We rent handling cells to small factories that need an extra pair of hands for a season: loading machines, packing, moving parts between stations. I want our own six-axis robot arm on a floor stand for that fleet, 300 a year. It has to carry 7 kg, gripper included, and reach 1,406 mm from the base axis to the wrist centre. The load's centre may sit 100 mm ahead of the tool flange and 50 mm off its axis. It should swing through at least 300 degrees, at 180 degrees a second or better, and come back to a point within 0.1 mm.

The arm's mounting face should be 750 to 950 mm above the floor, the stand should fit a 700 mm square, and the whole thing should stay under 170 kg. Customers bolt it down with M12 anchors and will want to hang trays and sensors on the stand without drilling it. Grippers are made for ISO 9409-1-50-4-M6 and need two air lines at 6 bar and a 24 V signal connection near the wrist. Our control cabinet is separate and supplies 200 V; plan on 1.5 kW average. Expect dust and splashes, so IP54. These units get dragged about, bumped and run by people who didn't read the instructions, so nothing should hang off the arm to be snagged, and a trapped arm must be freeable by hand. Our fitters must be able to re-zero it between jobs with simple tools.

It's a mid-priced machine: not the cheapest arm, but no exotic parts where ordinary ones do. We have a normal machine-builder's shop with assembly, welding, machining and sheet work, and the usual outside suppliers for forging, mouldings, castings, printing, extrusions, gears, finishing and electronics.

**Design reasoning**

## What 7 kg at full stretch asks of the joints

The wrist centre must be 1,406 mm from J1. I put J2 60 mm ahead of J1 and split the rest almost equally: 670 mm of upper arm, and a forearm 675 mm long with a 35 mm rise. That gives 60 + 670 + √(675² + 35²) = 1,406 mm. An 800 + 546 split reaches as far, but leaves at least 254 mm around the shoulder that the wrist can't enter.

The flange is 80 mm past J5, so the load's centre is 180 mm from J5. I estimate the moving links at 38 kg, centred 0.55 m from J2.

| Axis | Worst steady torque | Drive, rated / peak |
|---|---|---|
| J1 | none from gravity | 265 / 600 N m |
| J2 | 7 × 9.81 × 1.53 + 38 × 9.81 × 0.55 = 310 N m | 380 / 580 as capped, 800 uncapped |
| J3 | load 59 + links about 53 = 112 N m | 150 / 390 |
| J4, J5 | 7 × 9.81 × 0.187 + wrist 1 = 14 N m | 26 / 70, 18 / 29 |
| J6 | 7 × 9.81 × 0.05 = 3.4 N m | 11 / 32 |

The stand must be anchored. Its righting moment is 157 × 9.81 × 0.3 = 462 N m, and J2 can make 800.

## Choices that shape the arm

| Choice | Taken | Rejected |
|---|---|---|
| Stand | 80 × 80 slotted profile; trays clamp anywhere | Welded steel tube: each tray needs drilling or a clamp |
| Reducers | Strain wave, with built-in crossed roller bearing | Planetary: 3 arcmin of play at J2 is 1.2 mm at the flange |
| J2 motor | On the axis, inside the hub | In the turret: 49 mm of height for an 80 mm frame. Outboard: 270 mm from the middle, against 144 |
| J3 motor | 280 mm back along the arm, belted | On the axis: 40 mm of reducer and 112 of motor exceed the 148 mm elbow and block the cables |
| Forearm | Extruded tube between two castings | One casting: needs a single long core from elbow to waist |

## Six drives around one cable path

**J1.** The cables rise through the middle, so the 1 kW motor stands 70 mm to the rear. Module 2 gears of 42 and 28 teeth turn a hollow size 40 unit, 80:1. At 200°/s the motor runs at 200 / 6 × 80 × 1.5 = 4,000 rpm.

**J2.** A 1.3 kW motor is keyed straight into a size 40 unit, 120:1. The opposite cheek carries a hollow journal and ball bearing, through which the harness crosses.

**J3.** A 15 mm wide HTD 5M belt, 24:36, drives a size 32 unit, 80:1. One cheek of the arm's fork comes off, so the forearm can be fitted from the side.

**J4.** The motor's axis lies 32 mm below the cable bore's. A 40 mm frame leaves 12 mm up to the bore's axis; a 60 mm frame would leave 2 and block the cables.

**J5 and J6.** Two 100 W motors lie across the fork, each with a belt under its own side cover. J6 continues through mitre gears and a hollow unit, which leaves a 12 mm passage for tool lines. The controller corrects J6 when J5 moves.

## Stops for people who didn't read the instructions

J1 to J3 have buffers one degree past their software limits. At J1 a stud 106 mm from the axis takes 600 / 0.106 = 5.7 kN at peak torque. In a full-speed run its neck bends and spares the castings.

At J2 a 20 mm dog presses a urethane pad with 800 / 0.086 = 9.3 kN, or about 21 MPa, should the torque cap fail. The J2 and J3 stops aren't sized for full-speed impact, so the cabinet gets safety-rated axis limits. They stop the arm by cutting its power, so I count on J2's brake alone: its 4.5 × 120 = 540 N m slows a stretched arm of 35 kg m² at (540 − 310) / 35 = 6.6 rad/s². At full speed they must trip 2.97² / (2 × 6.6) = 0.67 rad, or 38°, before J2's pads, and earlier still by what it travels while the brake closes. J3's trip point has still to be worked out, from its brake's 2.4 × 1.5 × 80 = 288 N m. The wrist has software limits only.

## What each piece is made from

| Pieces | Material and process | What that asks of the shape |
|---|---|---|
| 4 posts, 12 rails | 6063-T6 profile, sawn, drilled or tapped, anodised | Screws in the profile's own core holes |
| Top plate; 4 feet | 6061-T6; S235; both 20 mm, laser cut | Flat outlines; holes finished afterwards |
| Base, turret, upper arm, its cheek, elbow, waist, fork | A356, sand cast, T6, milled, painted | 4 to 7 mm main walls (15 mm in the wrist fork's cheeks), 2 mm machining stock |
| Wrist body | A356, investment cast | Small, with a channel and thin walls |
| Forearm tube | 6063-T6, own extrusion | Constant section with rod holes in it |
| 7 covers | ABS, injection moulded | 2 to 3 mm walls, draft, moulded screw bosses |
| Fork nose | PA12, powder printed | Hollow, with no mould to pay for |
| J1 gears, stop stud | 42CrMo4, turned; gears hobbed | Bought heat treated, so teeth don't distort later |
| Gear case | 6061-T6, milled | Motor and sleeve seats cut in one set-up |
| Journals, cartridge, pinion shaft, tool flange | C45, turned or ground | Round seats |
| Sleeves; J3 and J4 pulleys | 6061-T6, turned; toothed bar | Hollow |
| Motor and connector plates; J2 dog | S235; S355; laser cut | Slots in the motor plates tension the belts |
| Waist lid; tool tube; board | 5052 sheet; 304 tube; FR4 | Flat or straight |

At 300 a year, sand patterns suit the large links: milling them from solid would waste most of each block. The covers need six moulds, since one wrist cover fits both sides. Thermoformed covers would save tooling but couldn't carry the moulded bosses. Motors, reducers, bearings, belts, mitre gears, seals and connectors are bought.

## Keeping cables out of reach

Power, signals and air enter at the rear box. The harness passes J1's sleeve, the J2 and J3 journals, the forearm and J4's sleeve. Clamps on both sides of the joints keep twist off the plugs, and loops in base and elbow give it length.

The fork carries two air outlets and an eight-pin socket. A gripper's own lines can go through the nose and the hollow flange. Six guarded buttons release the brakes one axis at a time, with 24 V from the cabinet. For power cuts the cabinet gets a 2.3 A h battery that feeds only these buttons. All six coils together draw 2 A at most, so it lasts 2.3 / 2 = 1.1 hours on paper, and I count on half of that. Relays that close without power short the motor windings, so that a freed link sinks slowly. A battery keeps the encoders' turn counts in storage.

## Building it, and getting back in

The stand comes first, then base and turret, upper arm, forearm and wrist. Loose crimp contacts are drawn through the bores, so no plug has to pass one. The side covers go on last, bedded in non-setting sealant.

Each axis zeroes with a 4 mm key across two notches or a 4 mm pin through two holes. The J4 belt can be checked through a lid, but changing it means drawing the waist forward. Changing the J1 motor means lifting the arm off its stand.

## Check against the brief

| Target | Verdict |
|---|---|
| 7 kg with the stated offset | Steady torque met at every axis; missed at J1's bearing, which runs over its catalogue moment when J1 and J2 turn fast together with the arm raised, see below |
| Reach 1,406 mm | Met |
| Swing 300° | Met: 340° |
| 180°/s | Met at 200°/s for J1 alone, with its motor ordered for 4,000 rpm; its speed while J2 moves too depends on the limits below |
| Return within 0.1 mm | To be tested |
| Mounting face 750 to 950 mm | Met: 840 mm |
| 700 mm square | Met: 600 mm over the feet |
| Under 170 kg | Met: 150 kg, estimated |
| M12 anchors | Met: two 13.5 mm holes a foot |
| Trays without drilling | Met with swing-in M6 T-nuts, since the slots' ends are closed once the stand is built |
| Tool flange, air, 24 V | Met: four M6 on a 50 mm circle, two 4 mm air lines, 24 V at the eight-pin socket |
| 200 V, 1.5 kW average | Voltage met; average to be tested |
| IP54 | To be tested, once the 4 mm zero holes of J2, J3 and J5 get plugs: they're open from the joints' gaps into the covers |
| Nothing to snag | Met from the rear box to the fork; the cabinet's cables and the gripper's lines run outside |
| Freed by hand | To be tested: the brakes release in a power cut too, if the cabinet gets its battery of 2.3 A h for a draw of 2 A at most, but the push needed isn't known. Lifting a stretched arm takes 310 / 1.53 = 203 N at the load, before friction |
| Simple re-zeroing | Met: one 4 mm gauge size, though J2, J3 and J5 need a cover off |
| 300 a year, mid-priced | Processes suit the volume; not costed, so quotes are needed before release. J5's reducer is a special order, with a 74 mm flange ring in place of 80 |

The tightest point is J1's only bearing. With J2's full 800 N m, I estimate 880 N m of tilt, and briefly 980 with J1 at full speed, against 850 allowed in running. The controller therefore caps J2's torque at 580 N m: that leaves 980 − (800 − 580) = 760. A stretched arm, of about 35 kg m², then lifts at (580 − 310) / 35 = 7.7 rad/s² instead of 14, and J2 is held to that.

The cap doesn't help sideways. When a straight, loaded arm passes upright with J1 and J2 both at full speed, I estimate 2 × 3.49 × 2.97 × 43 = 890 N m, where 43 kg m² is the arm as seen from the bearing. Limits on speed and acceleration for the two axes together have to be worked out. They must include what J1's own acceleration adds with the arm raised. A stop without power must be checked as well: J2's brake alone holds 4.5 × 120 = 540 N m, and the shorted windings add to it.

The wrist motors are 78 mm short builds, because the 92 mm type used at J4 doesn't fit across the fork with its plugs.

## A J1 bearing that still needs limits

The model that follows holds J2 to 580 N m, and its wiring notes list the battery that releases the brakes in a power cut and the relays that slow a freed link. These and the safety-rated axis limits go into the buyer's own cabinet, and the buyer has still to confirm that it can take them. The model has no limits for J1 and J2 moving together. That holds up its release, because the bearing at stake carries the whole arm.

design.py (build123d, millimetres) builds the pieces and their assembly, and ends with product, the parts list, where each made piece names the folder of its shop programs. Its other words: bodies: what moves as one, the first standing still; joins: how the copies of a body hold; joints: a tree, each at 0 in the pose drawn; couples: gears, screws, belts and cables; cables: drawn only; order: each copy with the way it comes from, and how far; show: about six seconds of the product at work; stands: false if it is held, hung or bolted down; mounted: what a wall, door or bench holds; yearly: how many are made in a year; spec: the ratings, loads, sizes and flows of such a product; drives: what moves each axis; tools: tool points with their payload; unit: two parts of one bought reducer or screw; tolerances: datums, sizes and fits that matter, by piece. Part 1 of 5:

FILE: design.py
"""Six-axis handling arm, 7 kg at 1406 mm, on a stand of slotted aluminium profile.

Each link is drawn in a frame of its own: origin on its joint, Y along the pitch axes, X along the link.
Belts lie on the +Y side of the upper arm and the harness on the -Y side.
"""

import math
from functools import cache
from typing import NamedTuple

from build123d import *


X, Y, Z = Vector(1, 0, 0), Vector(0, 1, 0), Vector(0, 0, 1)
SIDES = (1, -1)

# ---------------------------------------------------------------- skeleton
STAND_W, PLATE_T, POST_L, PROFILE = 500, 20, 800, 80
STAND_H = POST_L + 2 * PLATE_T
J1_X = 5  # ahead of the middle of foot and stand
J2_X, J2_Z = 60, 480
UPPER_L = 670
FORE_RISE, FORE_L = 35, 675
FLANGE_Z = 80
POSE = {"J1": 0, "J2": -25, "J3": 44, "J4": 0, "J5": 71, "J6": 0}
TRAVEL = {"J1": (-170, 170), "J2": (-105, 133), "J3": (-205, 65), "J4": (-190, 190), "J5": (-120, 120), "J6": (-360, 360)}
OVERRUN = 1  # degrees from the controller's limit to the buffer

STAND = Location()
BASE = Pos(J1_X, 0, STAND_H)
UPPER = BASE * Pos(J2_X, 0, J2_Z) * Rot(0, POSE["J2"] - 90, 0)
ELBOW = UPPER * Pos(UPPER_L, 0, 0) * Rot(0, POSE["J3"] + 90, 0)
FORK = ELBOW * Pos(FORE_L, 0, FORE_RISE)
WRIST = FORK * Rot(0, POSE["J5"] - 90, 0)

# ---------------------------------------------------------------- outer shapes
WALL, COVER_WALL = 6, 3
ROOT_R = 4  # in the corners of cored rooms
COVER_BLEND, COVER_DRAFT = 2, 2  # the inside corners of the covers are rounded from this far before them; degrees
EDGE = 0.4  # machined edges on the outside are broken this wide
STOCK = 2  # cast on where a face is machined
SEAM = 0.5  # gap where two shells butt

FOOT_W, FOOT_T, FOOT_R, FOOT_BLEND = 260, 18, 11, 10
BASE_H, BASE_R, SKIRT_R = 259, 112, 130
BOX_X, BOX_HALF, BOX_Z, BOX_R = -160, 94, (3, 257), 28
# The rear box blends into the cone: height, half width, x where the blend leaves the box, x where it meets the cone.
BOX_BLEND = [(10, BOX_HALF, -87, -41), (BOX_Z[1] - BOX_R, BOX_HALF, -110, -72)]

SKIRT_Z, SKIRT_CREASE = (260, 290), 79
CHEEK_GAP, CHEEK_R, CHEEK_Y, CHEEK_LEAN = 87, 100, 133, 35
# Turret sections: (x, z, half width) of the rear crease and of the front crease, crowns of rear, side and front.
TURRET_ROWS = [((-84, 340, 108), (89, 326, 110), (41, 25, 41)), ((-78, 400, 118), (100, 356, 119), (23, 20, 24)),
               ((-58, 468, 128), (118, 390, 128), (9, 14, 11))]
CHEEK_CROWNS = (4, 11, 4)
SADDLE_X, SADDLE_TOP, SADDLE_R, SADDLE_BLEND = -5, 333, 245, 22

HUB_R, HUB_HALF, HUB_CROWN = 103, 85, 1
# Upper arm sections: along the arm, front crease, rear crease, half width, crown of the sides.
ARM_ROWS = [(20, -88, 94, 76, 6), (70, -67, 96, 76, 6), (115, -54, 96, 75, 7), (170, -46, 94, 73, 9), (225, -42, 93, 72, 10),
            (275, -40, 93, 73, 10), (315, -42, 94, 80, 10), (355, -45, 95, 93, 10), (400, -49, 96, 103, 10), (450, -53, 95, 109, 10),
            (520, -59, 90, 112, 10), (595, -65, 82, 112, 10)]
ARM_CROWN = 3
ARM_END_R, ARM_END_Y, ARM_END_LEAN = 73, 110, 6
ARM_GAP, CROTCH = 76, 442
CROTCH_CHAMFER = (-40, 55)  # of the front edge, where the folded forearm lies: where it starts, and its angle
ARM_SPLIT = 272

DRUM_R, DRUM_HALF = 77, 74
# Elbow sections: along the forearm, lower crease, upper crease, half width.
ELBOW_ROWS = [(-10, -80, 90, 66), (15, -74, 90, 64), (45, -50, 89, 59), (72, -24, 88, 54), (95, -18, 88, 53), (119, -18, 88, 53)]
FORE_HALF, FORE_CROWN = 53, 4.5
CAP_SEAM, TUBE_X, WAIST_X = -22, 117, (320, 469)
# The scoops of the waist: along the forearm, radius about J4.
WAIST_SCOOP = [(322, 76), (345, 71.5), (392, 63.5), (440, 70), (467, 76)]

FORK_X, FORK_GAP, FORK_CROTCH, FORK_CROTCH_R = -205, 33, -92, 22
# Wrist fork sections: from J5, half height, half height of the covers' faces.
FORK_ROWS = [(FORK_X - STOCK, 53, 40), (-165, 53, 40), (-125, 53, 40), (-88, 51, 38), (-45, 46, 33), (0, 40, 27)]
FORK_COVER_Y, FORK_COVER_CROWN = 58.5, 1
WRIST_R, WRIST_HALF, WRIST_NECK_R, WRIST_CHANNEL = 37, 31, 27, 15
STACK_R, STACK_Z = 45, (-66, -42)
FLANGE_D, FLANGE_T = 76, 12


# ================================================================ screws and machined features
PITCH = {3: 0.5, 4: 0.7, 5: 0.8, 6: 1, 8: 1.25, 10: 1.5, 12: 1.75}
TAP_DRILL = {3: 2.5, 4: 3.3, 5: 4.2, 6: 5, 8: 6.8, 10: 8.5, 12: 10.2}
CLEARANCE = {3: 3.4, 4: 4.5, 5: 5.5, 6: 6.6, 8: 9, 12: 14}
COUNTERBORE = {3: 6.5, 4: 8, 5: 9.5, 6: 11, 12: 20}
HEAD = {3: 5.5, 4: 7, 5: 8.5, 6: 10, 8: 13, 12: 18}  # ISO 4762
KEY = {3: 2.5, 4: 3, 5: 4, 6: 5, 8: 6, 12: 10}
DRILL_POINT = math.tan(math.radians(20)) / 2  # of the diameter
LEAD = 0.5  # chamfer at the mouth of a seat
SLIP = 0.04  # a pilot or a bonded sleeve is this much under its bore
FINE = 1  # pitch of the threads of fittings
FLOAT = 0.3  # the J2 and J3 journals line themselves up with their reducers in this play, before their screws are tightened
END_FLOAT = 0.3  # of a support bearing on its journal: the reducer alone locates the link along the axis
PRESS = 0.02  # a hole for a pin is this much under size
RING_PRESS = {"J2": 0.08, "J3": 0.03, "J5": 0.03}  # of the outer rings: 40 K of warmth take 0.07, 0.03 and 0.025 of it


def at(point, way=Z, x=None):
    """A place whose Z points along way."""
    return Location(Plane(point, x_dir=x or (Y if abs(way.X) > 0.9 else X), z_dir=way))


def spots(place, points):
    return [(place * Pos(*point)).position for point in points]


def circle(place, d, angles, z=0.0):
    """Points on a bolt circle about the Z of a place."""
    return spots(place, [(d / 2 * math.cos(math.radians(a)), d / 2 * math.sin(math.radians(a)), z) for a in angles])


def evenly(count, start=None):
    return [(180 / count if start is None else start) + 360 * k / count for k in range(count)]


def up(place):
    return Plane(place).z_dir


def square(half_a, half_b):
    return [(a * half_a, b * half_b) for a in SIDES for b in SIDES]


class Holes(NamedTuple):
    """Holes of one kind: drill, flat (a counterbore), sink, ream, tap or tap through. way points out of the metal."""
    way: Vector
    mouths: list
    d: float
    depth: float
    kind: str = "drill"
    rise: float = 0.0
    fine: float = 0.0

    @property
    def pitch(self):
        return self.fine or PITCH[self.d]

    def pilot(self):
        """Diameter and depth of the drilled hole."""
        if self.kind == "ream":
            return round(self.d) - 0.2, self.depth + 1
        if self.kind.startswith("tap"):
            return self.d - self.fine if self.fine else TAP_DRILL[self.d], self.depth + (2 * self.pitch if self.kind == "tap" else 0)
        return self.d, self.depth

    def broken(self):
        """The countersinks that break their mouths."""
        return Holes(self.way, self.mouths, round(self.d, 1) + 2 * EDGE, 0, "sink")

    def far_side(self, thickness):
        return self._replace(way=-self.way, mouths=[mouth - self.way * thickness for mouth in self.mouths])

    def solids(self):
        d, depth = self.pilot()
        steps = [(0, self.rise), (self.d / 2, self.rise), (self.d / 2, -self.depth), (d / 2, -self.depth), (d / 2, -depth), (0, -depth - d * DRILL_POINT * (self.kind != "flat"))]
        if self.kind == "sink":
            steps = [(0, 0), (self.d / 2, 0), (0, -self.d / 2)]
        tool = Solid.revolve(Face(Wire.make_polygon([(r, 0, z) for r, z in dict.fromkeys(steps)])), 360, Axis.Z)
        return [tool.moved(at(mouth, self.way)) for mouth in self.mouths]


class Seat(NamedTuple):
    """A round pocket with a flat floor. fit: it locates something, and has a lead-in this far above its floor."""
    way: Vector
    floor: Vector
    d: float
    rise: float
    fit: float = 0.0

    def solids(self):
        r = self.d / 2
        wall = [(r, self.fit - LEAD), (r + LEAD, self.fit), (r, self.fit)] if self.fit else []
        steps = [(0, 0), (r, 0), *wall, (r, self.rise), (0, self.rise)]
        return [Solid.revolve(Face(Wire.make_polygon([(a, 0, z) for a, z in dict.fromkeys(steps)])), 360, Axis.Z).moved(at(self.floor, self.way))]


class Flat(NamedTuple):
    """A flat face at a level along way, between two pairs of the other coordinates, with corners of radius r."""
    way: Vector
    level: float
    first: tuple
    second: tuple
    rise: float = STOCK + 1
    r: float = 0.0

    def spans(self):
        spans = [self.first, self.second]
        spans.insert([abs(v) for v in self.way].index(1), (self.level, self.level + self.rise * sum(self.way)))
        return spans

    def solids(self):
        block = slab(*self.spans())
        return [block.fillet(self.r, block.edges().filter_by(Axis((0, 0, 0), self.way))) if self.r else block]


class Groove(NamedTuple):
    """An arc of slot, or without angles a whole ring, about the Z of a place, which lies on the face."""
    place: Location
    radius: float
    width: float
    depth: float
    angles: tuple = None

    @property
    def way(self):
        return up(self.place)

    def solids(self):
        with BuildPart() as slot:
            with BuildSketch(Plane(self.place)):
                if self.angles:
                    SlotArc(Edge.make_circle(self.radius, start_angle=self.angles[0], end_angle=self.angles[1]), self.width)
                else:
                    Circle(self.radius + self.width / 2)
                    Circle(self.radius - self.width / 2, mode=Mode.SUBTRACT)
            extrude(amount=-self.depth)
        return slot.solids()


class Notch(NamedTuple):
    """A straight slot as wide as its cutter, between two points of its floor."""
    purpose: str
    way: Vector
    start: Vector
    end: Vector
    width: float
    rise: float

    def solids(self):
        with BuildPart() as slot:
            with BuildSketch(Plane((self.start + self.end) / 2, x_dir=self.end - self.start, z_dir=self.way)):
                SlotCenterToCenter((self.end - self.start).length, self.width)
            extrude(amount=self.rise)
        return slot.solids()


# Each axis is zeroed by a gauge of 4: a key in two notches across the seam (J1, J4, J6), or a pin through two holes under a cover
# (J2 and J3 at 0, J5 at 90 degrees)
ZERO_GAUGE = 4
PRY_W, PRY_L, PRY_DEPTH, PRY_UNDER = 6, 8, 1.5, 1.8  # a notch for a blade under each side cover's rim


def zero_notch(way, rim, out, depth=4, reach=4.5):
    floor = rim - way * depth
    return Notch("zero notch", way, floor + out * ZERO_GAUGE, floor - out * (reach - ZERO_GAUGE / 2), ZERO_GAUGE, depth + 0.5)


def zero_hole(way, mouth, depth):
    return Holes(way, [mouth], ZERO_GAUGE, depth, "ream", 0.5)


def pry_notch(way, rim, out):
    middle, half = rim - way * PRY_DEPTH + out * (PRY_W / 2 - PRY_UNDER), way.cross(out) * (PRY_L / 2)
    return Notch("pry notch", way, middle - half, middle + half, PRY_W, PRY_DEPTH + 0.5)


class Ramp(NamedTuple):
    """The seat of a side cover: a low flat from start, a slope, a high flat. Points are (along, half width)."""
    way: Vector
    along: Vector
    start: float
    low: tuple
    high: tuple

    def beyond(self, lift=0.0, later=0.0, draft=0.0):
        """All that lies outside the seat."""
        start, low, high, top, end = self.start + later, self.low[1] + lift, self.high[1] + lift, 170, 800
        line = [(start, low), (self.low[0], low), (self.high[0], high), (end, high), (end, top), (start + (top - low) * math.tan(math.radians(draft)), top)]
        wide = self.along.cross(Y) * 200
        return Solid.extrude(Face(Wire.make_polygon([self.along * a + self.way * y - wide for a, y in line])), wide * 2)

    def level(self, point):
        return self.low[1] if point.dot(self.along) < self.low[0] else self.high[1]

    def solids(self):
        return [self.beyond()]


class Screws(NamedTuple):
    """Screws of one size, with the holes that they need. way points out of their heads; grip is what they clamp."""
    size: int
    length: float
    way: Vector
    seats: list
    grip: float
    standard: str = "ISO4762"

    def places(self):
        return [at(seat, self.way) for seat in self.seats]

    def through(self, from_head=True):
        mouths = self.seats if from_head else [seat - self.way * self.grip for seat in self.seats]
        return Holes(self.way if from_head else -self.way, mouths, CLEARANCE[self.size], self.grip + 0.5, rise=0.5)

    def sunk(self, depth, rise=0.5):
        return Holes(self.way, [seat + self.way * depth for seat in self.seats], COUNTERBORE[self.size], depth, "flat", rise)

    def tapped(self, wall=0.0):
        """Blind, or through a wall of that thickness."""
        depth = wall + 2 * PITCH[self.size] if wall else self.length - self.grip + 1.5 * PITCH[self.size]
        return Holes(self.way, [seat - self.way * self.grip for seat in self.seats], self.size, depth, "tap through" if wall else "tap")

    def seen_from(self, place):
        """The same screws in the coordinates of a piece that stands at place."""
        back = place.inverse()
        way = (back * Pos(self.way)).position - back.position
        return self._replace(way=Vector(*(round(v, 6) for v in way)), seats=spots(back, self.seats))


class Dowels(NamedTuple):
    """Pins across a joint face, half in each piece; way points out of the piece that they are pressed in."""
    d: float
    length: float
    way: Vector
    points: list

    def places(self):
        apart = self.points[-1] - self.points[0] if len(self.points) > 1 else None
        return [at(point - self.way * (self.length / 2), self.way, apart) for point in self.points]

    def pressed(self):
        return Holes(self.way, self.points, self.d - PRESS, self.length / 2, "ream")

    def sliding(self):
        return Holes(-self.way, self.points, self.d + PRESS, self.length / 2 + 0.5, "ream")


# ================================================================ bought drives
class Reducer(NamedTuple):
    """A strain wave unit. Its flange ring (flexspline, outer race) lies under z = 0, its spline ring (inner race) above."""
    d: float
    t: float
    circle: float
    screw: int
    angles: list
    spline_d: float
    h: float
    spline_circle: float
    spline_screw: int
    spline_angles: list
    wave_d: float
    lid: float
    shaft: float
    bore: float

    def flange_screws(self, place, length, from_back=False):
        way = -up(place) if from_back else up(place)
        return Screws(self.screw, length, way, circle(place, self.circle, self.angles, -self.t * from_back), self.t)

    def spline_screws(self, place, length, grip):
        return Screws(self.spline_screw, length, up(place), circle(place, self.spline_circle, self.spline_angles, self.h + grip), grip)

    def shaft_screws(self, place, size, length, grip):
        """place: the end of the hollow shaft."""
        return Screws(size, length, up(place), circle(place, (self.shaft + self.bore) / 2, evenly(6), grip), grip)


SIZE_40 = Reducer(170, 26, 158, 6, evenly(12), 140, 28, 122, 6, evenly(16), 102, 6, 59, 46)
SIZE_32 = Reducer(142, 20, 132, 5, evenly(12), 115, 20, 100, 5, evenly(16), 81, 5, 45, 36)
SIZE_20 = Reducer(90, 17, 84, 3, evenly(12, 0), 75, 20, 62, 3, [a for a in evenly(16) if 20 < a % 180 < 160], 51, 4, 30, 21)  # the fork uses 12 of its 16 holes
SIZE_17 = Reducer(80, 10, 74, 3, [a + b for a in (0, 180) for b in (-45, -15, 15, 45)], 64, 13, 54, 3, evenly(8), 43, 5, 20, 15)
SIZE_17_FLAT = Reducer(74, 5, 67, 3, evenly(8), 60, 14.5, 27, 4, evenly(6), 43, 9, 8, 0)  # ordered with a flange ring of 74 in place of 80
SIZE_40_KEYED = SIZE_40._replace(shaft=35, bore=19)
STUB, STUB_PILOT = 4, 3  # of a hollow shaft past its reducer, and of the wheel over it


class Motor(NamedTuple):
    """A servo motor. Its flange face is z = 0 and its shaft points up; brake and encoder lie behind the stator."""
    frame: float
    length: float
    shaft_length: float
    flange: float
    circle: float
    screw: int
    angles: tuple
    pilot: float
    pilot_h: float
    shaft: float
    brake: float
    encoder: float

    def screws(self, place, length):
        return Screws(self.screw, length, -up(place), circle(place, self.circle, self.angles, -self.flange), self.flange)

    def sockets(self, outlets):
        """Power and encoder socket, each with its plug: on the side of a large motor, on the back of a small one."""
        if self.frame == 80:
            return [(at((44, 14, self.encoder + self.brake / 2 - self.length), X, outlets[0]), POWER_PLUG), (at((32, -10, self.encoder / 2 - self.length), X, outlets[1]), ENCODER_PLUG)]
        return [(at((4, 7.5, -self.length), -Z, outlets[0]), POWER_PLUG), (at((6, -7, -self.length), -Z, outlets[1]), ENCODER_PLUG)]


FRAME_80, FRAME_40 = (10, 90, 5, evenly(4), 70, 3, 19, 26, 18), (5, 46, 4, (45, 225), 30, 2.5, 8, 18, 14)
MOTOR_1300, MOTOR_1000, MOTOR_750 = Motor(80, 145, 32, *FRAME_80), Motor(80, 125, 32, *FRAME_80), Motor(80, 112, 30, *FRAME_80)
MOTOR_150, MOTOR_100 = Motor(40, 92, 18, *FRAME_40), Motor(40, 78, 14.5, *FRAME_40)  # the short builds that are sold for robots


class ShaftKey(NamedTuple):
    """A parallel key of DIN 6885 section on +X, tight in its width: how far its top and its keyway's top lie from the axis."""
    w: float
    top: float
    keyway_top: float

    def body(self, z0, z1):
        return slab((self.top - self.w, self.top), (-self.w / 2, self.w / 2), (z0, z1))

    def keyway(self, z0, z1):
        return slab((0, self.keyway_top), (-self.w / 2, self.w / 2), (z0, z1))


KEY_19, KEY_8, KEY_HOLLOW_20 = ShaftKey(6, 12, 12.3), ShaftKey(3, 5.2, 5.4), ShaftKey(3, 11.2, 11.4)


class Plug(NamedTuple):
    """A keyed right-angle plug on a swivelling socket."""
    nose: float
    depth: float
    body: float
    high: float
    reach: float
    outlet: float


# A power plug (M12 size, 5 + PE) doesn't go into an encoder socket (M8 size), nor the other way round.
POWER_PLUG, ENCODER_PLUG = Plug(10, 6, 15, 11, 13, 7), Plug(6, 3.5, 10, 9.5, 8, 6.5)


class Shell(NamedTuple):
    """A flange receptacle of MIL-DTL-26482, mounted from behind. rows: count and diameter of the contacts, from the middle out."""
    size: int
    d: float
    flange: float
    holes: float
    rows: tuple


SHELL_24_61 = Shell(24, 38, 44.5, 17.45, ((1, 1), (6, 1), (12, 1), (18, 1), (24, 1)))
SHELL_22_41 = Shell(22, 35, 41.3, 15.9, ((1, 1), (6, 1), (14, 1.6), (20, 1)))


class Pulley(NamedTuple):
    """A timing pulley: HTD 5M, or 3GT."""
    teeth: int
    pitch: float
    width: float

    @property
    def r(self):
        return self.teeth * self.pitch / math.tau - {3: 0.38, 5: 0.57}[self.pitch]

    @property
    def groove(self):
        """Radius of its floor, radius of its lips, and depth."""
        return {3: (0.95, 0.25, 1.2), 5: (1.65, 0.48, 2.2)}[self.pitch]


def centres(belt_length, first, second):
    """Distance between two pulleys on a stock belt."""
    free = belt_length - first.pitch * (first.teeth + second.teeth) / 2
    return (free + math.sqrt(free ** 2 - 8 * (first.r - second.r) ** 2)) / 4


PULLEY_24, PULLEY_36, PULLEY_38 = Pulley(24, 5, 16), Pulley(36, 5, 17), Pulley(38, 3, 11)
PULLEY_22, PULLEY_22_WIDE, PULLEY_22_PLAIN = Pulley(22, 3, 6.6), Pulley(22, 3, 9.6), Pulley(22, 3, 8)
# At peak torque the belts pull with 230 N (J3), 110 N (J4), 50 N (J5) and 85 N (J6); they are allowed 270, 180, 120 and 120.
BELT_L, BELT_W = {"J3": 710, "J4": 156, "J5": 306, "J6": 399}, {"J3": 15, "J4": 9, "J5": 6, "J6": 6}
TOOTH_FORM, BELT_BACK = {5: "HTD 5M", 3: "3GT"}, {5: 1.5, 3: 1}
PULLEY_HUB, PULLEY_RIM = {5: 8, 3: 4.6}, {5: 1, 3: 0.6}
BEARING_6828, BEARING_6910, BEARING_6810, BEARING_6704, BEARING_688 = (140, 175, 18), (50, 72, 12), (50, 65, 7), (20, 27, 4), (8, 16, 5)
SEALS = {"J1": (42, 55, 7), "J1 motor": (19, 35, 7), "J3": (115, 145, 12), "J4": (75, 90, 8), "J6": (64, 80, 8), "Tube": (14, 22, 5)}

# J2 and J3 each have a square dog in an arc of groove, whose ends back two flat-faced urethane pads. At full drive torque (J2 uncapped) the pads bear
# 21 MPa and give under 2 degrees; the links would meet 5 degrees or more behind the pads. A run at full speed is caught
# before them, by the cabinet's safety-rated axis limits.
DOG_W, GROOVE_W, PAD_FACE = 20, 24, 2  # a pad's face lies this far before the centre of the groove's end


def pad_angle(radius):
    """From the middle of a dog that touches a pad to the centre of the groove's end."""
    return math.degrees(math.asin((DOG_W / 2 + PAD_FACE) / radius))


def stop_groove(joint, place, radius, depth, dog_angle, sense):
    margin, (low, high) = OVERRUN + pad_angle(radius), TRAVEL[joint]
    return Groove(place, radius, GROOVE_W, depth, tuple(sorted(dog_angle + sense * (a - POSE[joint]) for a in (low - margin, high + margin))))


CLAMP_W, CLAMP_T, CLAMP_TAB = 12, 2, 8
TRUNK_CLAMP, FORE_CLAMP, PAIR_CLAMP = (33, 15), (23, 15), (10, 6)  # inside


def clamp_screws(place, inside):
    return Screws(4, 8, up(place), spots(place, [(inside[0] / 2 + CLAMP_TAB, 0, CLAMP_T)]), CLAMP_T)


# ================================================================ stand
SLOT_PITCH, SLOT_W, SLOT_LIP, SLOT_INSIDE, SLOT_DEPTH, PROFILE_R = 40, 8.2, 4.5, 20, 12.25, 3  # series 40, slot 8
POST_AT = (STAND_W - PROFILE) / 2
RAIL_L = STAND_W - 2 * PROFILE
RAIL_Z = (PLATE_T + PROFILE / 2, STAND_H / 2, STAND_H - PLATE_T - PROFILE / 2)
RAIL_CORE = (1, 1, -1)  # upper or lower cores at a rail's +X end; the other end takes the others
CORES = square(SLOT_PITCH / 2, SLOT_PITCH / 2)
QUARTERS = [Rot(0, 0, 90 * k) for k in range(4)]
ACCESS_D = 7
STAND_FOOT, ANCHOR_AT, ANCHOR_D, PLATE_R = 180, 70, 13.5, 5
PLATE_SCREW_PITCH, LIFT_HOLES_AT = 140, 160
REAR_LIFT_HOLE_AT = 190  # so that an eyebolt clears the rear box
FOOT_HOLES, FOOT_DOWEL = 115, (95, -115)
DOWEL_POSITION = 0.04  # the zone in which the base's two pin holes lie, in foot and top plate; the diamond pin takes up 0.06 each way

FOOT_SCREWS = Screws(8, 35, -Z, [Vector(a, b, 0.2) for a, b in CORES], PLATE_T - 0.2, "ISO10642")
RAIL_SCREWS = [Screws(8, 25, X * end, [Vector(end * (RAIL_L / 2 + SLOT_LIP), POST_AT + side * SLOT_PITCH / 2, z + end * core * SLOT_PITCH / 2) for side in SIDES], SLOT_LIP, "ISO7380")
               for z, core in zip(RAIL_Z, RAIL_CORE) for end in SIDES]
PLATE_SCREWS = Screws(6, 20, Z, [p for turn in QUARTERS for p in spots(turn, [(k * PLATE_SCREW_PITCH, POST_AT + SLOT_PITCH / 2, STAND_H - 11) for k in (-1, 0, 1)])], PLATE_T - 11)
BASE_SCREWS = Screws(12, 35, Z, [Vector(a - J1_X, b, FOOT_T - STOCK) for a, b in square(FOOT_HOLES, FOOT_HOLES)], FOOT_T - STOCK)
BASE_DOWELS = Dowels(8, 24, Z, [Vector(s * FOOT_DOWEL[0] - J1_X, s * FOOT_DOWEL[1], 0) for s in SIDES])

POST_CUTS = [Holes(-Z, [Vector(a, b, 0) for a, b in CORES], 8, 17, "tap"),
             *(Holes(way, [way * (PROFILE / 2) + Z.cross(way) * (side * SLOT_PITCH / 2) + Z * (z - PLATE_T + end * core * SLOT_PITCH / 2) for z, core in zip(RAIL_Z, RAIL_CORE) for side in SIDES], ACCESS_D, PROFILE - SLOT_DEPTH + 1)
               for way, end in ((X, 1), (Y, -1)))]
RAIL_CUTS = [Holes(X * end, [Vector(end * RAIL_L / 2, a, b) for a, b in CORES], 8, 23, "tap") for end in SIDES]
ANCHORS = [(ANCHOR_AT, 0), (0, ANCHOR_AT)]
ANCHOR_HOLES = Holes(-Z, [Vector(a, b, 0) for a, b in ANCHORS], ANCHOR_D, PLATE_T + 0.2)
STAND_FOOT_CUTS = [ANCHOR_HOLES, Holes(-Z, [Vector(a, b, 0) for a, b in CORES], CLEARANCE[8], PLATE_T + 0.2),
                   Holes(-Z, [Vector(a, b, 0) for a, b in CORES], 18.3, 0, "sink"), ANCHOR_HOLES.broken(), ANCHOR_HOLES.far_side(PLATE_T).broken()]
TOP_PLATE = Pos(0, 0, STAND_H)
PLATE_COUNTERBORES, PLATE_DOWELS = PLATE_SCREWS.seen_from(TOP_PLATE).sunk(11), BASE_DOWELS._replace(points=spots(Pos(J1_X, 0, 0), BASE_DOWELS.points))
PLATE_THREADS = [BASE_SCREWS.seen_from(Pos(-J1_X, 0, 0)).tapped(PLATE_T), Holes(Z, [*circle(STAND, 2 * LIFT_HOLES_AT, (-90, 0, 90)), -X * REAR_LIFT_HOLE_AT], 10, PLATE_T + 3, "tap through")]
TOP_PLATE_CUTS = [PLATE_COUNTERBORES, PLATE_SCREWS.seen_from(TOP_PLATE).through(), *PLATE_THREADS, PLATE_DOWELS.pressed(),
                  PLATE_COUNTERBORES.broken(), *(side.broken() for holes in PLATE_THREADS for side in (holes, holes.far_side(PLATE_T)))]

# ================================================================ J1: base and turret
BASE_WALL, DECK_Z, DECK_T, DECK_BOSS_D, DECK_BORE = 7, 192, 12, 172, 72
J1_SEAT = SKIRT_Z[0] + 3
J1_UNIT = at((0, 0, J1_SEAT - SIZE_40.t), -Z)
SPLINE_SEAT = J1_SEAT - SIZE_40.t - SIZE_40.h
DECK_TOP = SPLINE_SEAT + 4
J1_SHAFT_END = at((0, 0, SPLINE_SEAT - STUB), -Z)
MODULE, GEAR_TEETH, PINION_TEETH, GEAR_W, PINION_W, BACKLASH = 2, 42, 28, 14, 15, 0.04
GEAR_L, GEAR_HUB_D, GEAR_BORE, PINION_HUB = 29, 66, 45, (34, 11)
GEAR_CENTRES = MODULE * (GEAR_TEETH + PINION_TEETH) / 2
CASE_Z, CASE_FLOOR, CASE_X, CASE_HALF, CASE_R = 158, 12, (-116, 72), 60, 22
J1_MOTOR = Pos(-GEAR_CENTRES, 0, CASE_Z)
J1_ROTOR = J1_MOTOR * Rot(0, 0, 180 / PINION_TEETH)
J1_PINION = J1_ROTOR * Pos(0, 0, 6)
J1_GEAR = J1_SHAFT_END * Pos(0, 0, GEAR_L) * Rot(180, 0, 0)
J1_SLEEVE_SEAT, J1_SLEEVE_TOP = 43, 272
# The J1 stop: a stud of 42CrMo4 under the turret meets a lug in the base both ways. It holds the peak torque (5.7 kN) elastically.
# In a run at full speed its neck bends at 15 kN and takes some 500 J, which spares the castings; it is then renewed.
STUD_AT, STUD_ROOT, STUD_COLLAR, STUD_NECK, STUD_TIP = 106, (24, 33), (28, 3), (16, 30), (14, 18)  # diameter and length of each
STUD_PRESS, STUD_BOSS_D, BUFFER_D, BUFFER_BORE = 0.04, 42, 20, 13.5
J1_STUD = at((STUD_AT, 0, SKIRT_Z[0]), -Z)
STOP_LUG_W, STOP_LUG_TOP, BUTTRESS_X, BUTTRESS_W = 13, 226, (-92, -77), 36
TURRET_FLOOR, TURRET_RING_TOP = 270, 277

J1_FLANGE_SCREWS = SIZE_40.flange_screws(J1_UNIT, 40)
J1_SPLINE_SCREWS = SIZE_40.spline_screws(J1_UNIT, 25, 10.5)
J1_GEAR_SCREWS = SIZE_40.shaft_screws(J1_SHAFT_END, 4, 35, GEAR_L)
J1_MOTOR_SCREWS = MOTOR_1000.screws(J1_MOTOR, 20)
CASE_SCREWS = Screws(6, 45, -Z, [Vector(a, b, CASE_Z) for a, b in square(58, 48)], DECK_Z - CASE_Z)
GREASE_PLUG, GREASE_PORTS = (8, 8), [Vector(CASE_X[0], 0, CASE_Z + z) for z in (9, 26)]  # grease goes in at the lower one; the upper has a relief valve
O_RING, O_RING_GROOVE = (73, 2), (2.5, 1.5)  # between the gear case and its motor: bore and cord, width and depth
CASE_DOWELS = Dowels(6, 16, Z, [Vector(-88, 48, DECK_Z), Vector(65, -27, DECK_Z)])
BASE_CLAMP = at((56, 10, CASE_Z), -Z, -X)  # holds the harness under the gear case
BASE_CLAMP_SCREWS = clamp_screws(BASE_CLAMP, TRUNK_CLAMP)

PANEL_X, PANEL_T, PANEL_W, PANEL_H, PANEL_R, PANEL_LEDGE = -144, 4, 170, 236, 20, 13
PANEL_Z = sum(BOX_Z) / 2
PANEL = at((PANEL_X, 0, PANEL_Z), -X, -Y)
PANEL_SCREWS = Screws(4, 12, -X, spots(PANEL, [(side * (PANEL_W - PANEL_LEDGE) / 2, b, PANEL_T) for side in SIDES for b in (-102, 0, 102)]), PANEL_T, "ISO7380")
RECEPTACLES, RECEPTACLE_BOOT, RECEPTACLE_IN = [(48, -76), (-48, -76)], 36, 14
SHELLS, RECEPTACLE_OUT, RECEPTACLE_T = (SHELL_24_61, SHELL_22_41), 15, 2.4  # signal and power
BULKHEADS, BATTERY, BATTERY_SIZE, BATTERY_HOLES = [(-58, -38), (-58, -18)], (0, 62), (58, 34), 36
BUTTONS = [(a, b) for a in (-58, 58) for b in (50, 28, 6)]  # release the brakes of J1 to J6
BATTERY_DEPTH, BUTTON_D, BUTTON_LUGS, UNION_D, UNION_IN = 19, 12, 19, 10, 19.5
BOARD_AT, BOARD_SIZE, BOARD_T, BOARD_HOLES, SPACER = (0, -8), (88, 64), 1.6, (40, 28), 6
BOARD = PANEL * Pos(*BOARD_AT, -SPACER) * Rot(0, 180, 0)
BOARD_PLUGS = {"J1": (-18, -26), "BT1": (0, 26), "J4": (16, -26)} | {f"SW{k + 1}": (-math.copysign(35, a), b / 2 - 7) for k, (a, b) in enumerate(BUTTONS)}
RECEPTACLE_SCREWS = Screws(3, 6, X, spots(PANEL, [(a + u, b + v, -RECEPTACLE_T) for (a, b), shell in zip(RECEPTACLES, SHELLS) for u, v in square(shell.holes, shell.holes)]), RECEPTACLE_T)
BATTERY_SCREWS = Screws(3, 6, -X, spots(PANEL, [(BATTERY[0] + side * BATTERY_HOLES, BATTERY[1], PANEL_T + 2) for side in SIDES]), 2)
EARTH_LUG, LUG_T, LUG_L = PANEL * at((14, -96, 0), -Z, -X), 0.8, 13
EARTH_SCREW = Screws(4, 5, X, spots(EARTH_LUG, [(0, 0, LUG_T)]), LUG_T)
BOARD_SCREWS = Screws(3, 5, X, spots(BOARD, [(a, b, BOARD_T) for a, b in square(*BOARD_HOLES)]), BOARD_T)

PANEL_CUTS = [RECEPTACLE_SCREWS.seen_from(PANEL).tapped(PANEL_T), BATTERY_SCREWS.seen_from(PANEL).tapped(PANEL_T),
              Holes(Z, [Vector(BOARD_AT[0] + a, BOARD_AT[1] + b, PANEL_T) for a, b in square(*BOARD_HOLES)], 3, PANEL_T + 1, "tap through"),
              EARTH_SCREW.seen_from(PANEL).tapped(PANEL_T), Holes(Z, [Vector(a, b, PANEL_T) for a, b in BULKHEADS], UNION_D, PANEL_T + 2.5, "tap through", fine=FINE)]
CASE_CUTS = [Seat(Z, Vector(0, 0, CASE_Z + CASE_FLOOR), MODULE * (GEAR_TEETH + 4), DECK_Z - CASE_Z), Seat(Z, Vector(-GEAR_CENTRES, 0, CASE_Z - 0.5), MOTOR_1000.pilot, DECK_Z - CASE_Z + 1, DECK_Z - CASE_Z + 0.5),
             Seat(Z, Vector(0, 0, CASE_Z - 0.5), J1_SLEEVE_SEAT, CASE_FLOOR + 1, CASE_FLOOR + 0.5), CASE_DOWELS.pressed(), CASE_SCREWS.through(False), J1_MOTOR_SCREWS.tapped(),
             Groove(at(J1_MOTOR.position, -Z), sum(O_RING) / 2, *O_RING_GROOVE), BASE_CLAMP_SCREWS.tapped(),
             Holes(-X, GREASE_PORTS, GREASE_PLUG[0], 13, "tap through", fine=FINE)]
BASE_CUTS = [Flat(-Z, 0, (-170, 150), (-150, 150)), Flat(-Z, DECK_Z, (CASE_X[0] - 1, CASE_X[1] + 1), (-CASE_HALF - 2, CASE_HALF + 2), r=CASE_R),
             J1_SPLINE_SCREWS.sunk(6.5, STOCK + 1), J1_SPLINE_SCREWS.through(), CASE_SCREWS.tapped(), CASE_DOWELS.sliding(), BASE_DOWELS.sliding()._replace(depth=FOOT_T + 1),
             Flat(Z, BASE_H, (-140, 140), (-140, 140)), zero_notch(Z, Vector(0, SKIRT_R, BASE_H), Y), Seat(Z, Z * DECK_TOP, SIZE_40.spline_d + 8, STOCK + 1), Seat(Z, Z * SPLINE_SEAT, SIZE_40.spline_d, 5, 4),
             BASE_SCREWS.sunk(STOCK), BASE_SCREWS.through(),
             Flat(-X, PANEL_X, (-PANEL_W / 2 - 1, PANEL_W / 2 + 1), (PANEL_Z - PANEL_H / 2 - 1, PANEL_Z + PANEL_H / 2 + 1), PANEL_X - BOX_X + 1, PANEL_R + 1), PANEL_SCREWS.tapped(10)]

# ================================================================ J2: turret and hub
TURRET_WALL, J2_SEAT, J2_BOSS_D, J2_BOSS_TOP = 7, 99, 190, 106
SHOULDER = Vector(J2_X, 0, J2_Z)
J2_FLANGE = at(SHOULDER + Y * J2_SEAT, -Y)
J2_SPLINE = at(Y * J2_SEAT, -Y)
HUB_SEAT, HUB_WALL_T, HUB_SHOULDER_D = J2_SEAT - SIZE_40.h, 12, 166
J2_MOTOR = at(Y * (HUB_SEAT - HUB_WALL_T), Y, Z)
J2_SHAFT_END, J2_END_WALL = HUB_SEAT - HUB_WALL_T + MOTOR_1300.shaft_length, 4  # the wave generator is drawn on to it by a screw
J2_PLUG = (14, 6, 1.5)  # closes the way to that screw: thread, length, pitch
J2_JOURNAL = at(SHOULDER - Y * J2_SEAT, Y)
JOURNAL_FLANGE_T, J2_JOURNAL_NECK, J2_JOURNAL_BORE = 6, 146, 128
J2_GROOVE = stop_groove("J2", at(Y * HUB_HALF, Y, -X), 86, 23, -POSE["J2"], -1)
# The J2 dog reaches through the drive cheek, under the reducer's flange; its tail is screwed to the cheek's outside.
J2_DOG = at(SHOULDER, X, -Z)
DOG_NOSE, DOG_TAIL, DOG_TAIL_T, DOG_HOLES = (75, 96), (86, 134), 18, (110, 125)  # from the axis
J2_ZERO_R, ZERO_BOSS_D = 95, 14
TURRET_SEATS = {side: Ramp(Y * side, Z, SKIRT_Z[1] + 1, (316, 97), (424, 118)) for side in SIDES}
TURRET_COVER_POINTS = [Vector(-60, 0, 305), Vector(60, 0, 305), Vector(-60, 0, 432), SHOULDER + Z * 93, SHOULDER + X * 93]
COVER_GRIP, COVER_BOSS_D, CAST_BOSS_D = 3, 12, 13
TURRET_WEB_T, TURRET_WEB_L, TURRET_WEB_R = 9, 220, 3  # a web under each cheek
TURRET_WEB_Y = (CHEEK_GAP + TURRET_WALL - TURRET_WEB_T, CHEEK_GAP + TURRET_WALL)
TURRET_PAD_L = 140  # joins the webs to the ring of the J1 screws
HARNESS_WINDOW, HARNESS_WINDOW_AT = (80, 36), (8, 303)  # in both webs, as the core passes through them too
TURRET_CLAMP = at((14, -100, 362), -Y)
TURRET_LUG = at(TURRET_CLAMP.position + Vector(36, 0, 3), -Y, -Z)


def cover_screws(seat, points):
    return Screws(4, 12, seat.way, [p + seat.way * (seat.level(p) + COVER_GRIP) for p in points], COVER_GRIP)


def earth_screws(lug, length=8):
    return Screws(4, length, up(lug), spots(lug, [(0, 0, LUG_T)]), LUG_T)


J2_FLANGE_SCREWS = SIZE_40.flange_screws(J2_FLANGE, 35, from_back=True)
J2_SPLINE_SCREWS = SIZE_40.spline_screws(J2_SPLINE, 25, HUB_WALL_T)
J2_MOTOR_SCREWS = MOTOR_1300.screws(J2_MOTOR, 20)
J2_END_SCREW = Screws(6, 16, Y, [Y * (J2_SHAFT_END + J2_END_WALL)], J2_END_WALL)
J2_DOG_SCREWS = Screws(8, 30, Y, spots(J2_DOG, [(r, J2_SEAT + DOG_TAIL_T, 0) for r in DOG_HOLES]), DOG_TAIL_T)
J2_DOG_CUTS = [J2_DOG_SCREWS.seen_from(J2_DOG).through()]
J2_JOURNAL_SCREWS = Screws(5, 16, -Y, circle(J2_JOURNAL, SIZE_40.circle, evenly(6, 0), -JOURNAL_FLANGE_T), JOURNAL_FLANGE_T)
TURRET_COVER_SCREWS = {side: cover_screws(TURRET_SEATS[side], TURRET_COVER_POINTS) for side in SIDES}
TURRET_CLAMP_SCREWS = clamp_screws(TURRET_CLAMP, TRUNK_CLAMP)
TURRET_EARTH_SCREW = earth_screws(TURRET_LUG)
J2_JOURNAL_CUTS = [J2_JOURNAL_SCREWS.seen_from(J2_JOURNAL).through()]
TURRET_CUTS = [Flat(-Z, SKIRT_Z[0], (-140, 140), (-140, 140)), Seat(-Z, Z * J1_SEAT, SIZE_40.d, 4, 3), Seat(-Z, Z * (J1_SEAT + SEALS["J1"][2]), SEALS["J1"][1], 8, 7),
               J1_FLANGE_SCREWS.tapped(TURRET_RING_TOP - J1_SEAT), zero_notch(-Z, Vector(0, SKIRT_R, SKIRT_Z[0]), Y),
               Seat(-Z, J1_STUD.position + Z * (STUD_ROOT[1] + 1), STUD_ROOT[0] - STUD_PRESS, STUD_ROOT[1] + 2, STUD_ROOT[1] + 1),
               *(cut for side, bore in ((1, SIZE_40.spline_d + 2), (-1, J2_JOURNAL_NECK + 1)) for cut in (
                   TURRET_SEATS[side], Seat(Y * side, SHOULDER + Y * (side * J2_SEAT), SIZE_40.d, 30, J2_BOSS_TOP - J2_SEAT),
                   Seat(Y * side, SHOULDER + Y * (side * (CHEEK_GAP - 1)), bore, 14), TURRET_COVER_SCREWS[side].tapped(),
                   pry_notch(Y * side, SHOULDER + Vector(CHEEK_R + 0.5, side * TURRET_SEATS[side].high[1], 0), X))),
               Flat(Y, J2_SEAT, (J2_X - 16, J2_X + 16), (J2_Z - DOG_TAIL[1] - 4, J2_Z - DOG_NOSE[0]), 10, 6),
               Flat(Y, CHEEK_GAP - 1, (J2_X - DOG_W / 2 - 0.2, J2_X + DOG_W / 2 + 0.2), (J2_Z - DOG_NOSE[1] - 5, J2_Z - DOG_NOSE[0] + 9), 14, 3),
               J2_FLANGE_SCREWS.tapped(J2_SEAT - CHEEK_GAP), J2_DOG_SCREWS.tapped(J2_SEAT - CHEEK_GAP + 2),
               zero_hole(-Y, SHOULDER - Y * J2_BOSS_TOP - Z * J2_ZERO_R, J2_BOSS_TOP - CHEEK_GAP + 0.5),
               J2_JOURNAL_SCREWS.tapped(J2_SEAT - CHEEK_GAP), TURRET_CLAMP_SCREWS.tapped(),
               Holes(-Y, [TURRET_LUG.position - Y * STOCK], 12, STOCK, "flat", 0.5), TURRET_EARTH_SCREW.tapped()]

# ================================================================ J3: upper arm and elbow
ARM_SEATS = {side: Ramp(Y * side, X, start, (327, 68), (440, 102)) for side, start in ((1, ARM_SPLIT), (-1, 303))}
ARM_COVER_POINTS = [Vector(317, 0, -31), Vector(317, 0, 83), Vector(500, 0, -47), Vector(500, 0, 81), Vector(UPPER_L + 63, 0, 0)]
SPLIT_FLANGE_T, SPLIT_OPENING = (12, 18), ((-19, 67), (-26, 69))  # the flanges' inner edges at the root and at the crotch
# Where the cheek and the belt cover both start, a web and the flanges carry the box section on, and a bar ties the flanges.
FLANGE_RUN_OUT, WEB_RUN_OUT, WEB_Y, BAR_S, BAR_T = 210, 205, 59, (274, 296), 10
SPLIT_SCREWS = Screws(6, 25, -Y, [Vector(s, -SPLIT_FLANGE_T[0], w) for s, pair in ((337, (-29, 80)), (376, (-33, 81)), (415, (-36, 81))) for w in pair], SPLIT_FLANGE_T[0])
SPLIT_DOWELS = Dowels(6, 16, -Y, [Vector(295, 0, -30), Vector(396, 0, 83)])
J3_FACE, J3_WALL_T, J3_LIP_D, J3_LIP, J3_BORE, J3_SEAL_Y = 72, 10, 125, 2, 62, 57.5
ELBOW_AT = X * UPPER_L
J3_SPLINE = at(ELBOW_AT + Y * (J3_FACE - SIZE_32.h), Y)
J3_FLANGE = at(Y * (J3_FACE - SIZE_32.h), Y)
J3_SEAT, J3_WEB_T = J3_FACE - SIZE_32.h - SIZE_32.t, 10
J3_SHAFT_END = J3_SPLINE * Pos(0, 0, SIZE_32.h + STUB)
J3_BELT_Y, J3_DECK_Y, J3_PLATE_T, J3_MOTOR_W = 92, 68, 6, 24
J3_CENTRES = centres(BELT_L["J3"], PULLEY_24, PULLEY_36)
J3_MOTOR_S = UPPER_L - math.sqrt(J3_CENTRES ** 2 - J3_MOTOR_W ** 2)
J3_MOTOR = at((J3_MOTOR_S, J3_DECK_Y, J3_MOTOR_W), Y, -X)
J3_PLATE_SIZE, J3_PLATE_HOLES, BELT_TAKE_UP = (84, 116), (26, 51), 2
J3_PULLEY_L, J3_PULLEY_BORE = J3_BELT_Y + PULLEY_36.width / 2 - J3_FACE - STUB, 32
J3_JOURNAL_SEAT, J3_JOURNAL_D, J3_JOURNAL_NECK, J3_JOURNAL_BORE = 86, 84, 56, 40
J3_JOURNAL = at(ELBOW_AT - Y * J3_JOURNAL_SEAT, Y)
J3_GROOVE = stop_groove("J3", at(-Y * DRUM_HALF, -Y, X), 57, 19, 360 + POSE["J3"], 1)
J3_DOG, DRUM_SIDE_T = ELBOW_AT - Z * J3_GROOVE.radius, 24  # the dog is cast on the cheek
J3_ZERO = circle(J3_GROOVE.place, 2 * J3_GROOVE.radius, [sum(J3_GROOVE.angles) / 2 - 180])[0]
J3_CHEEK_ZERO = Vector(UPPER_L + J3_ZERO.Z, -J3_JOURNAL_SEAT - STOCK, -J3_ZERO.X)
ROOT_CLAMP, ARM_CLAMP = at((sum(BAR_S) / 2, 0, 20), -Y, Z), at((596, -J3_JOURNAL_SEAT, 10), -Y, Z)
ARM_LUG = at((570, -J3_JOURNAL_SEAT, -24), -Y, Z)
# The forearm's harness is a piece of its own, from two couplers under the cable cover: place, width and height of each.
COUPLER_S, COUPLER_L, COUPLER_EAR, COUPLER_HOLES = 530, 36, (8, 3), 12
COUPLERS = {word: (at((COUPLER_S, -J3_JOURNAL_SEAT, w), -Y, ear), wide, high) for word, w, ear, wide, high in (("Power", -9, -Z, 30, 16), ("Signal", 27, Z, 26, 14))}
CHEEK_PAD = (507, 639), (-39, 53)


def hollow_pulley_cuts(length, shaft, bore):
    """A length of toothed bar that sits on the end of a reducer's hollow shaft, z = 0."""
    around = (-40, 40), (-40, 40)
    return [Flat(-Z, -STUB_PILOT, *around), Seat(-Z, Vector(), shaft, STUB_PILOT + 1, STUB_PILOT), Seat(-Z, Z * (length + 0.5), bore, length + 1), Flat(Z, length, *around)]


J3_FLANGE_SCREWS = SIZE_32.flange_screws(J3_FLANGE, 30)
J3_SPLINE_SCREWS = SIZE_32.spline_screws(J3_SPLINE, 16, 5.5)
J3_MOTOR_SCREWS = MOTOR_750.screws(J3_MOTOR, 16)
J3_PLATE_SCREWS = Screws(5, 16, Y, spots(J3_MOTOR, [(a, b, J3_PLATE_T) for a, b in square(*J3_PLATE_HOLES)]), J3_PLATE_T)
J3_PULLEY_SCREWS = SIZE_32.shaft_screws(J3_SHAFT_END, 3, 25, 19)
J3_JOURNAL_SCREWS = Screws(5, 16, -Y, circle(J3_JOURNAL, 70, evenly(4), -JOURNAL_FLANGE_T), JOURNAL_FLANGE_T)
ARM_COVER_SCREWS = {side: cover_screws(ARM_SEATS[side], ARM_COVER_POINTS) for side in SIDES}
ROOT_CLAMP_SCREWS, ARM_CLAMP_SCREWS, ARM_EARTH_SCREW = clamp_screws(ROOT_CLAMP, TRUNK_CLAMP), clamp_screws(ARM_CLAMP, FORE_CLAMP), earth_screws(ARM_LUG, 6)

COUPLER_SCREWS = Screws(3, 8, -Y, [p for place, wide, _ in COUPLERS.values() for p in spots(place, [((wide + COUPLER_EAR[0]) / 2, side * COUPLER_HOLES, COUPLER_EAR[1]) for side in SIDES])], COUPLER_EAR[1])
ARM_PRY_NOTCHES = {side: pry_notch(Y * side, Vector(UPPER_L + ARM_END_R + 0.5, side * ARM_SEATS[side].high[1], 0), X) for side in SIDES}
J3_JOURNAL_CUTS = [J3_JOURNAL_SCREWS.seen_from(J3_JOURNAL).through()]
J3_PLATE_CUTS = [J3_MOTOR_SCREWS.seen_from(J3_MOTOR).tapped(J3_PLATE_T)]
J3_PULLEY_CUTS = [*hollow_pulley_cuts(J3_PULLEY_L, SIZE_32.shaft, J3_PULLEY_BORE), J3_PULLEY_SCREWS.seen_from(J3_SHAFT_END).sunk(J3_PULLEY_L - 19), J3_PULLEY_SCREWS.seen_from(J3_SHAFT_END).through()]
J3_DECK = [(J3_MOTOR_S - J3_PLATE_SIZE[0] / 2 - 4, J3_MOTOR_S + J3_PLATE_SIZE[0] / 2 + 4), (J3_MOTOR_W - J3_PLATE_SIZE[1] / 2 - 1, J3_MOTOR_W + J3_PLATE_SIZE[1] / 2 + 1)]
UPPER_ARM_CUTS = [Flat(-Y, -HUB_HALF, (-110, 110), (-110, 110)), Seat(-Y, -Y * (HUB_HALF - BEARING_6828[2]), BEARING_6828[1] - RING_PRESS["J2"], BEARING_6828[2] + 1, BEARING_6828[2]),
                  Seat(-Y, J2_MOTOR.position, SIZE_40.spline_d, STOCK + 1), Seat(-Y, Y * (HUB_SEAT + STOCK + 1), MOTOR_1300.pilot, HUB_WALL_T + STOCK + 2, HUB_WALL_T + STOCK + 1),
                  J2_SPLINE_SCREWS.through(), J2_MOTOR_SCREWS.tapped(HUB_WALL_T), zero_hole(-Y, Vector(-J2_ZERO_R, -HUB_HALF, 0), 8),
                  Flat(-Y, 0, (ARM_SPLIT, 480), (-90, 130), 100), SPLIT_SCREWS.tapped(), SPLIT_DOWELS.pressed(), ROOT_CLAMP_SCREWS.tapped(BAR_T),
                  Seat(-Y, ELBOW_AT + Y * (J3_FACE - J3_LIP), J3_LIP_D + 4, STOCK + 1), Seat(-Y, ELBOW_AT + Y * J3_FACE, SIZE_32.spline_d, J3_LIP + 1, J3_LIP),
                  Flat(Y, HUB_HALF, (-110, 110), (-110, 110)), Seat(Y, Y * HUB_SEAT, SIZE_40.spline_d, HUB_HALF - HUB_SEAT + 1, HUB_HALF - HUB_SEAT), J2_GROOVE,
                  ARM_SEATS[1], ARM_PRY_NOTCHES[1], Flat(Y, J3_DECK_Y, *J3_DECK, 30, 6), J3_PLATE_SCREWS.tapped(12), ARM_COVER_SCREWS[1].tapped(),
                  Seat(Y, ELBOW_AT + Y * (J3_FACE + J3_WALL_T), 112, STOCK + 1), Flat(Y, J3_FACE + J3_WALL_T + LEAD, (UPPER_L - 76, UPPER_L - 36), (-38, 48), r=10),
                  J3_SPLINE_SCREWS.sunk(J3_WALL_T - 5.5), J3_SPLINE_SCREWS.through()]
ARM_CHEEK_CUTS = [Flat(Y, 0, (ARM_SPLIT - 20, 480), (-90, 130)), Flat(Y, -100, (ARM_SPLIT - 24, ARM_SPLIT + SEAM), (-90, 130), 103), SPLIT_SCREWS.through(False), SPLIT_DOWELS.sliding(),
                  ARM_SEATS[-1], ARM_PRY_NOTCHES[-1], SPLIT_SCREWS.sunk(STOCK, 90), ARM_COVER_SCREWS[-1].tapped(),
                  Flat(-Y, -J3_JOURNAL_SEAT, *((low - 5, high + 5) for low, high in CHEEK_PAD), r=10), Seat(-Y, ELBOW_AT - Y * J3_JOURNAL_SEAT, J3_JOURNAL_D + 10, STOCK + 1),
                  Seat(-Y, ELBOW_AT - Y * (ARM_GAP - 1), J3_JOURNAL_NECK, 12, J3_JOURNAL_SEAT - ARM_GAP + 1),
                  J3_JOURNAL_SCREWS.tapped(J3_JOURNAL_SEAT - ARM_GAP), zero_hole(-Y, J3_CHEEK_ZERO, J3_JOURNAL_SEAT + STOCK - ARM_GAP + 0.5),
                  *(pattern.tapped() for pattern in (ARM_CLAMP_SCREWS, ARM_EARTH_SCREW, COUPLER_SCREWS))]

# ================================================================ J4: elbow, tube and waist
TUBE_WALL, TIE_AT, LUG_R, TUBE_DOWEL_AT, TIE_SEAT = 4, 39, 9, 46, 345
TIES = [(a, FORE_RISE + b) for a, b in square(TIE_AT, TIE_AT)]
TIE_L, TIE_IN_NUT, TIE_NUT_L = 250, 10, 18
TIE_RODS = Screws(6, TIE_L, X, [Vector(TIE_SEAT + TIE_IN_NUT, a, b) for a, b in TIES], TIE_SEAT + TIE_IN_NUT - TUBE_X, "ROD")
TIE_NUTS = TIE_RODS._replace(seats=[Vector(TIE_SEAT, a, b) for a, b in TIES])
TUBE_DOWELS = [Dowels(4, 12, way, [Vector(u, side * TUBE_DOWEL_AT, FORE_RISE + TUBE_DOWEL_AT) for side in SIDES]) for u, way in ((TUBE_X, X), (WAIST_X[0], -X))]
CAP_PAD, CAP_WINDOW = -80, ((-50, 14), (-22, 22))
CAP_SCREWS = Screws(4, 12, -X, [Vector(CAP_PAD - COVER_GRIP, a, b) for a, b in square(36, 36)], COVER_GRIP)
J4_FACE, J4_WEB_T, J4_WEB_BORE = 473, 10, 44
J4_UNIT = at((J4_FACE - SIZE_20.h, 0, FORE_RISE), X)
J4_SEAT = J4_FACE - SIZE_20.h - SIZE_20.t
J4_SHAFT_END = at((J4_SEAT - STUB, 0, FORE_RISE), -X)
J4_PULLEY_L, J4_PULLEY_BORE = 19, 20
J4_BELT_U = J4_SEAT - STUB - J4_PULLEY_L + PULLEY_38.width / 2
J4_CENTRES = centres(BELT_L["J4"], PULLEY_22_WIDE, PULLEY_38)
SMALL_PLATE_T, J4_PLATE_U, J4_PLATE_HOLES = 4, 409, (20, 40)
J4_MOTOR = at((J4_PLATE_U - SMALL_PLATE_T, 0, FORE_RISE - J4_CENTRES), X, Z)
J4_SLEEVE_D, J4_SLEEVE_SEAT, J4_SLEEVE_BORE, J4_SLEEVE_END = 19, 20, 17, 406
# Through a window under the waist the J4 belt is guided on, looked at and gauged. It also frees the motor's flange and plate.
WINDOW_U, WINDOW_HALF, WINDOW_R = (398, 425), 21, 6
LID, LID_SIZE, LID_T, LID_HOLES, LID_BOSS = at((sum(WINDOW_U) / 2, 0, FORE_RISE - 55), -Z), (37, 62), 1.5, 26, (9, 11)
# A bar between the upper tie lugs carries the clamp of the J4 motor's cables and the forearm's earth screw. It dips between the J4 screws.
WAIST_BAR, WAIST_BAR_T = [(25.5, 54), (38, 66.5), (31.5, 73), (21.5, 63), (9, 63), (5, 70)], 10
WAIST_CLAMP, WAIST_LUG = at((WAIST_X[0], 0, 52), -X, Z), at((WAIST_X[0], -28, 63), -X, Y + Z)

J4_FLANGE_SCREWS = SIZE_20.flange_screws(J4_UNIT, 25)
J4_PULLEY_SCREWS = SIZE_20.shaft_screws(J4_SHAFT_END, 3, 25, J4_PULLEY_L)
J4_MOTOR_SCREWS = MOTOR_150.screws(J4_MOTOR, 10)
J4_PLATE_SCREWS = Screws(4, 12, -X, spots(J4_MOTOR, [(J4_PLATE_HOLES[0], side * J4_PLATE_HOLES[1], 0) for side in SIDES]), SMALL_PLATE_T)
SMALL_PLATE_CUTS = [J4_MOTOR_SCREWS.seen_from(J4_MOTOR).tapped(SMALL_PLATE_T)]
J4_PULLEY_CUTS = [*hollow_pulley_cuts(J4_PULLEY_L, SIZE_20.shaft, J4_PULLEY_BORE), J4_PULLEY_SCREWS.seen_from(J4_SHAFT_END).through()]
LID_SCREWS = Screws(3, 6, -Z, spots(LID, [(0, side * LID_HOLES, LID_T) for side in SIDES]), LID_T, "ISO7380")
WAIST_CLAMP_SCREWS, WAIST_EARTH_SCREW = clamp_screws(WAIST_CLAMP, PAIR_CLAMP), earth_screws(WAIST_LUG)
FORE_SPANS = (-70, 70), (FORE_RISE - 70, FORE_RISE + 70)
TUBE_CUTS = [Flat(-X, TUBE_X, *FORE_SPANS), TUBE_DOWELS[0].sliding(), Flat(X, WAIST_X[0], *FORE_SPANS), TUBE_DOWELS[1].sliding()]
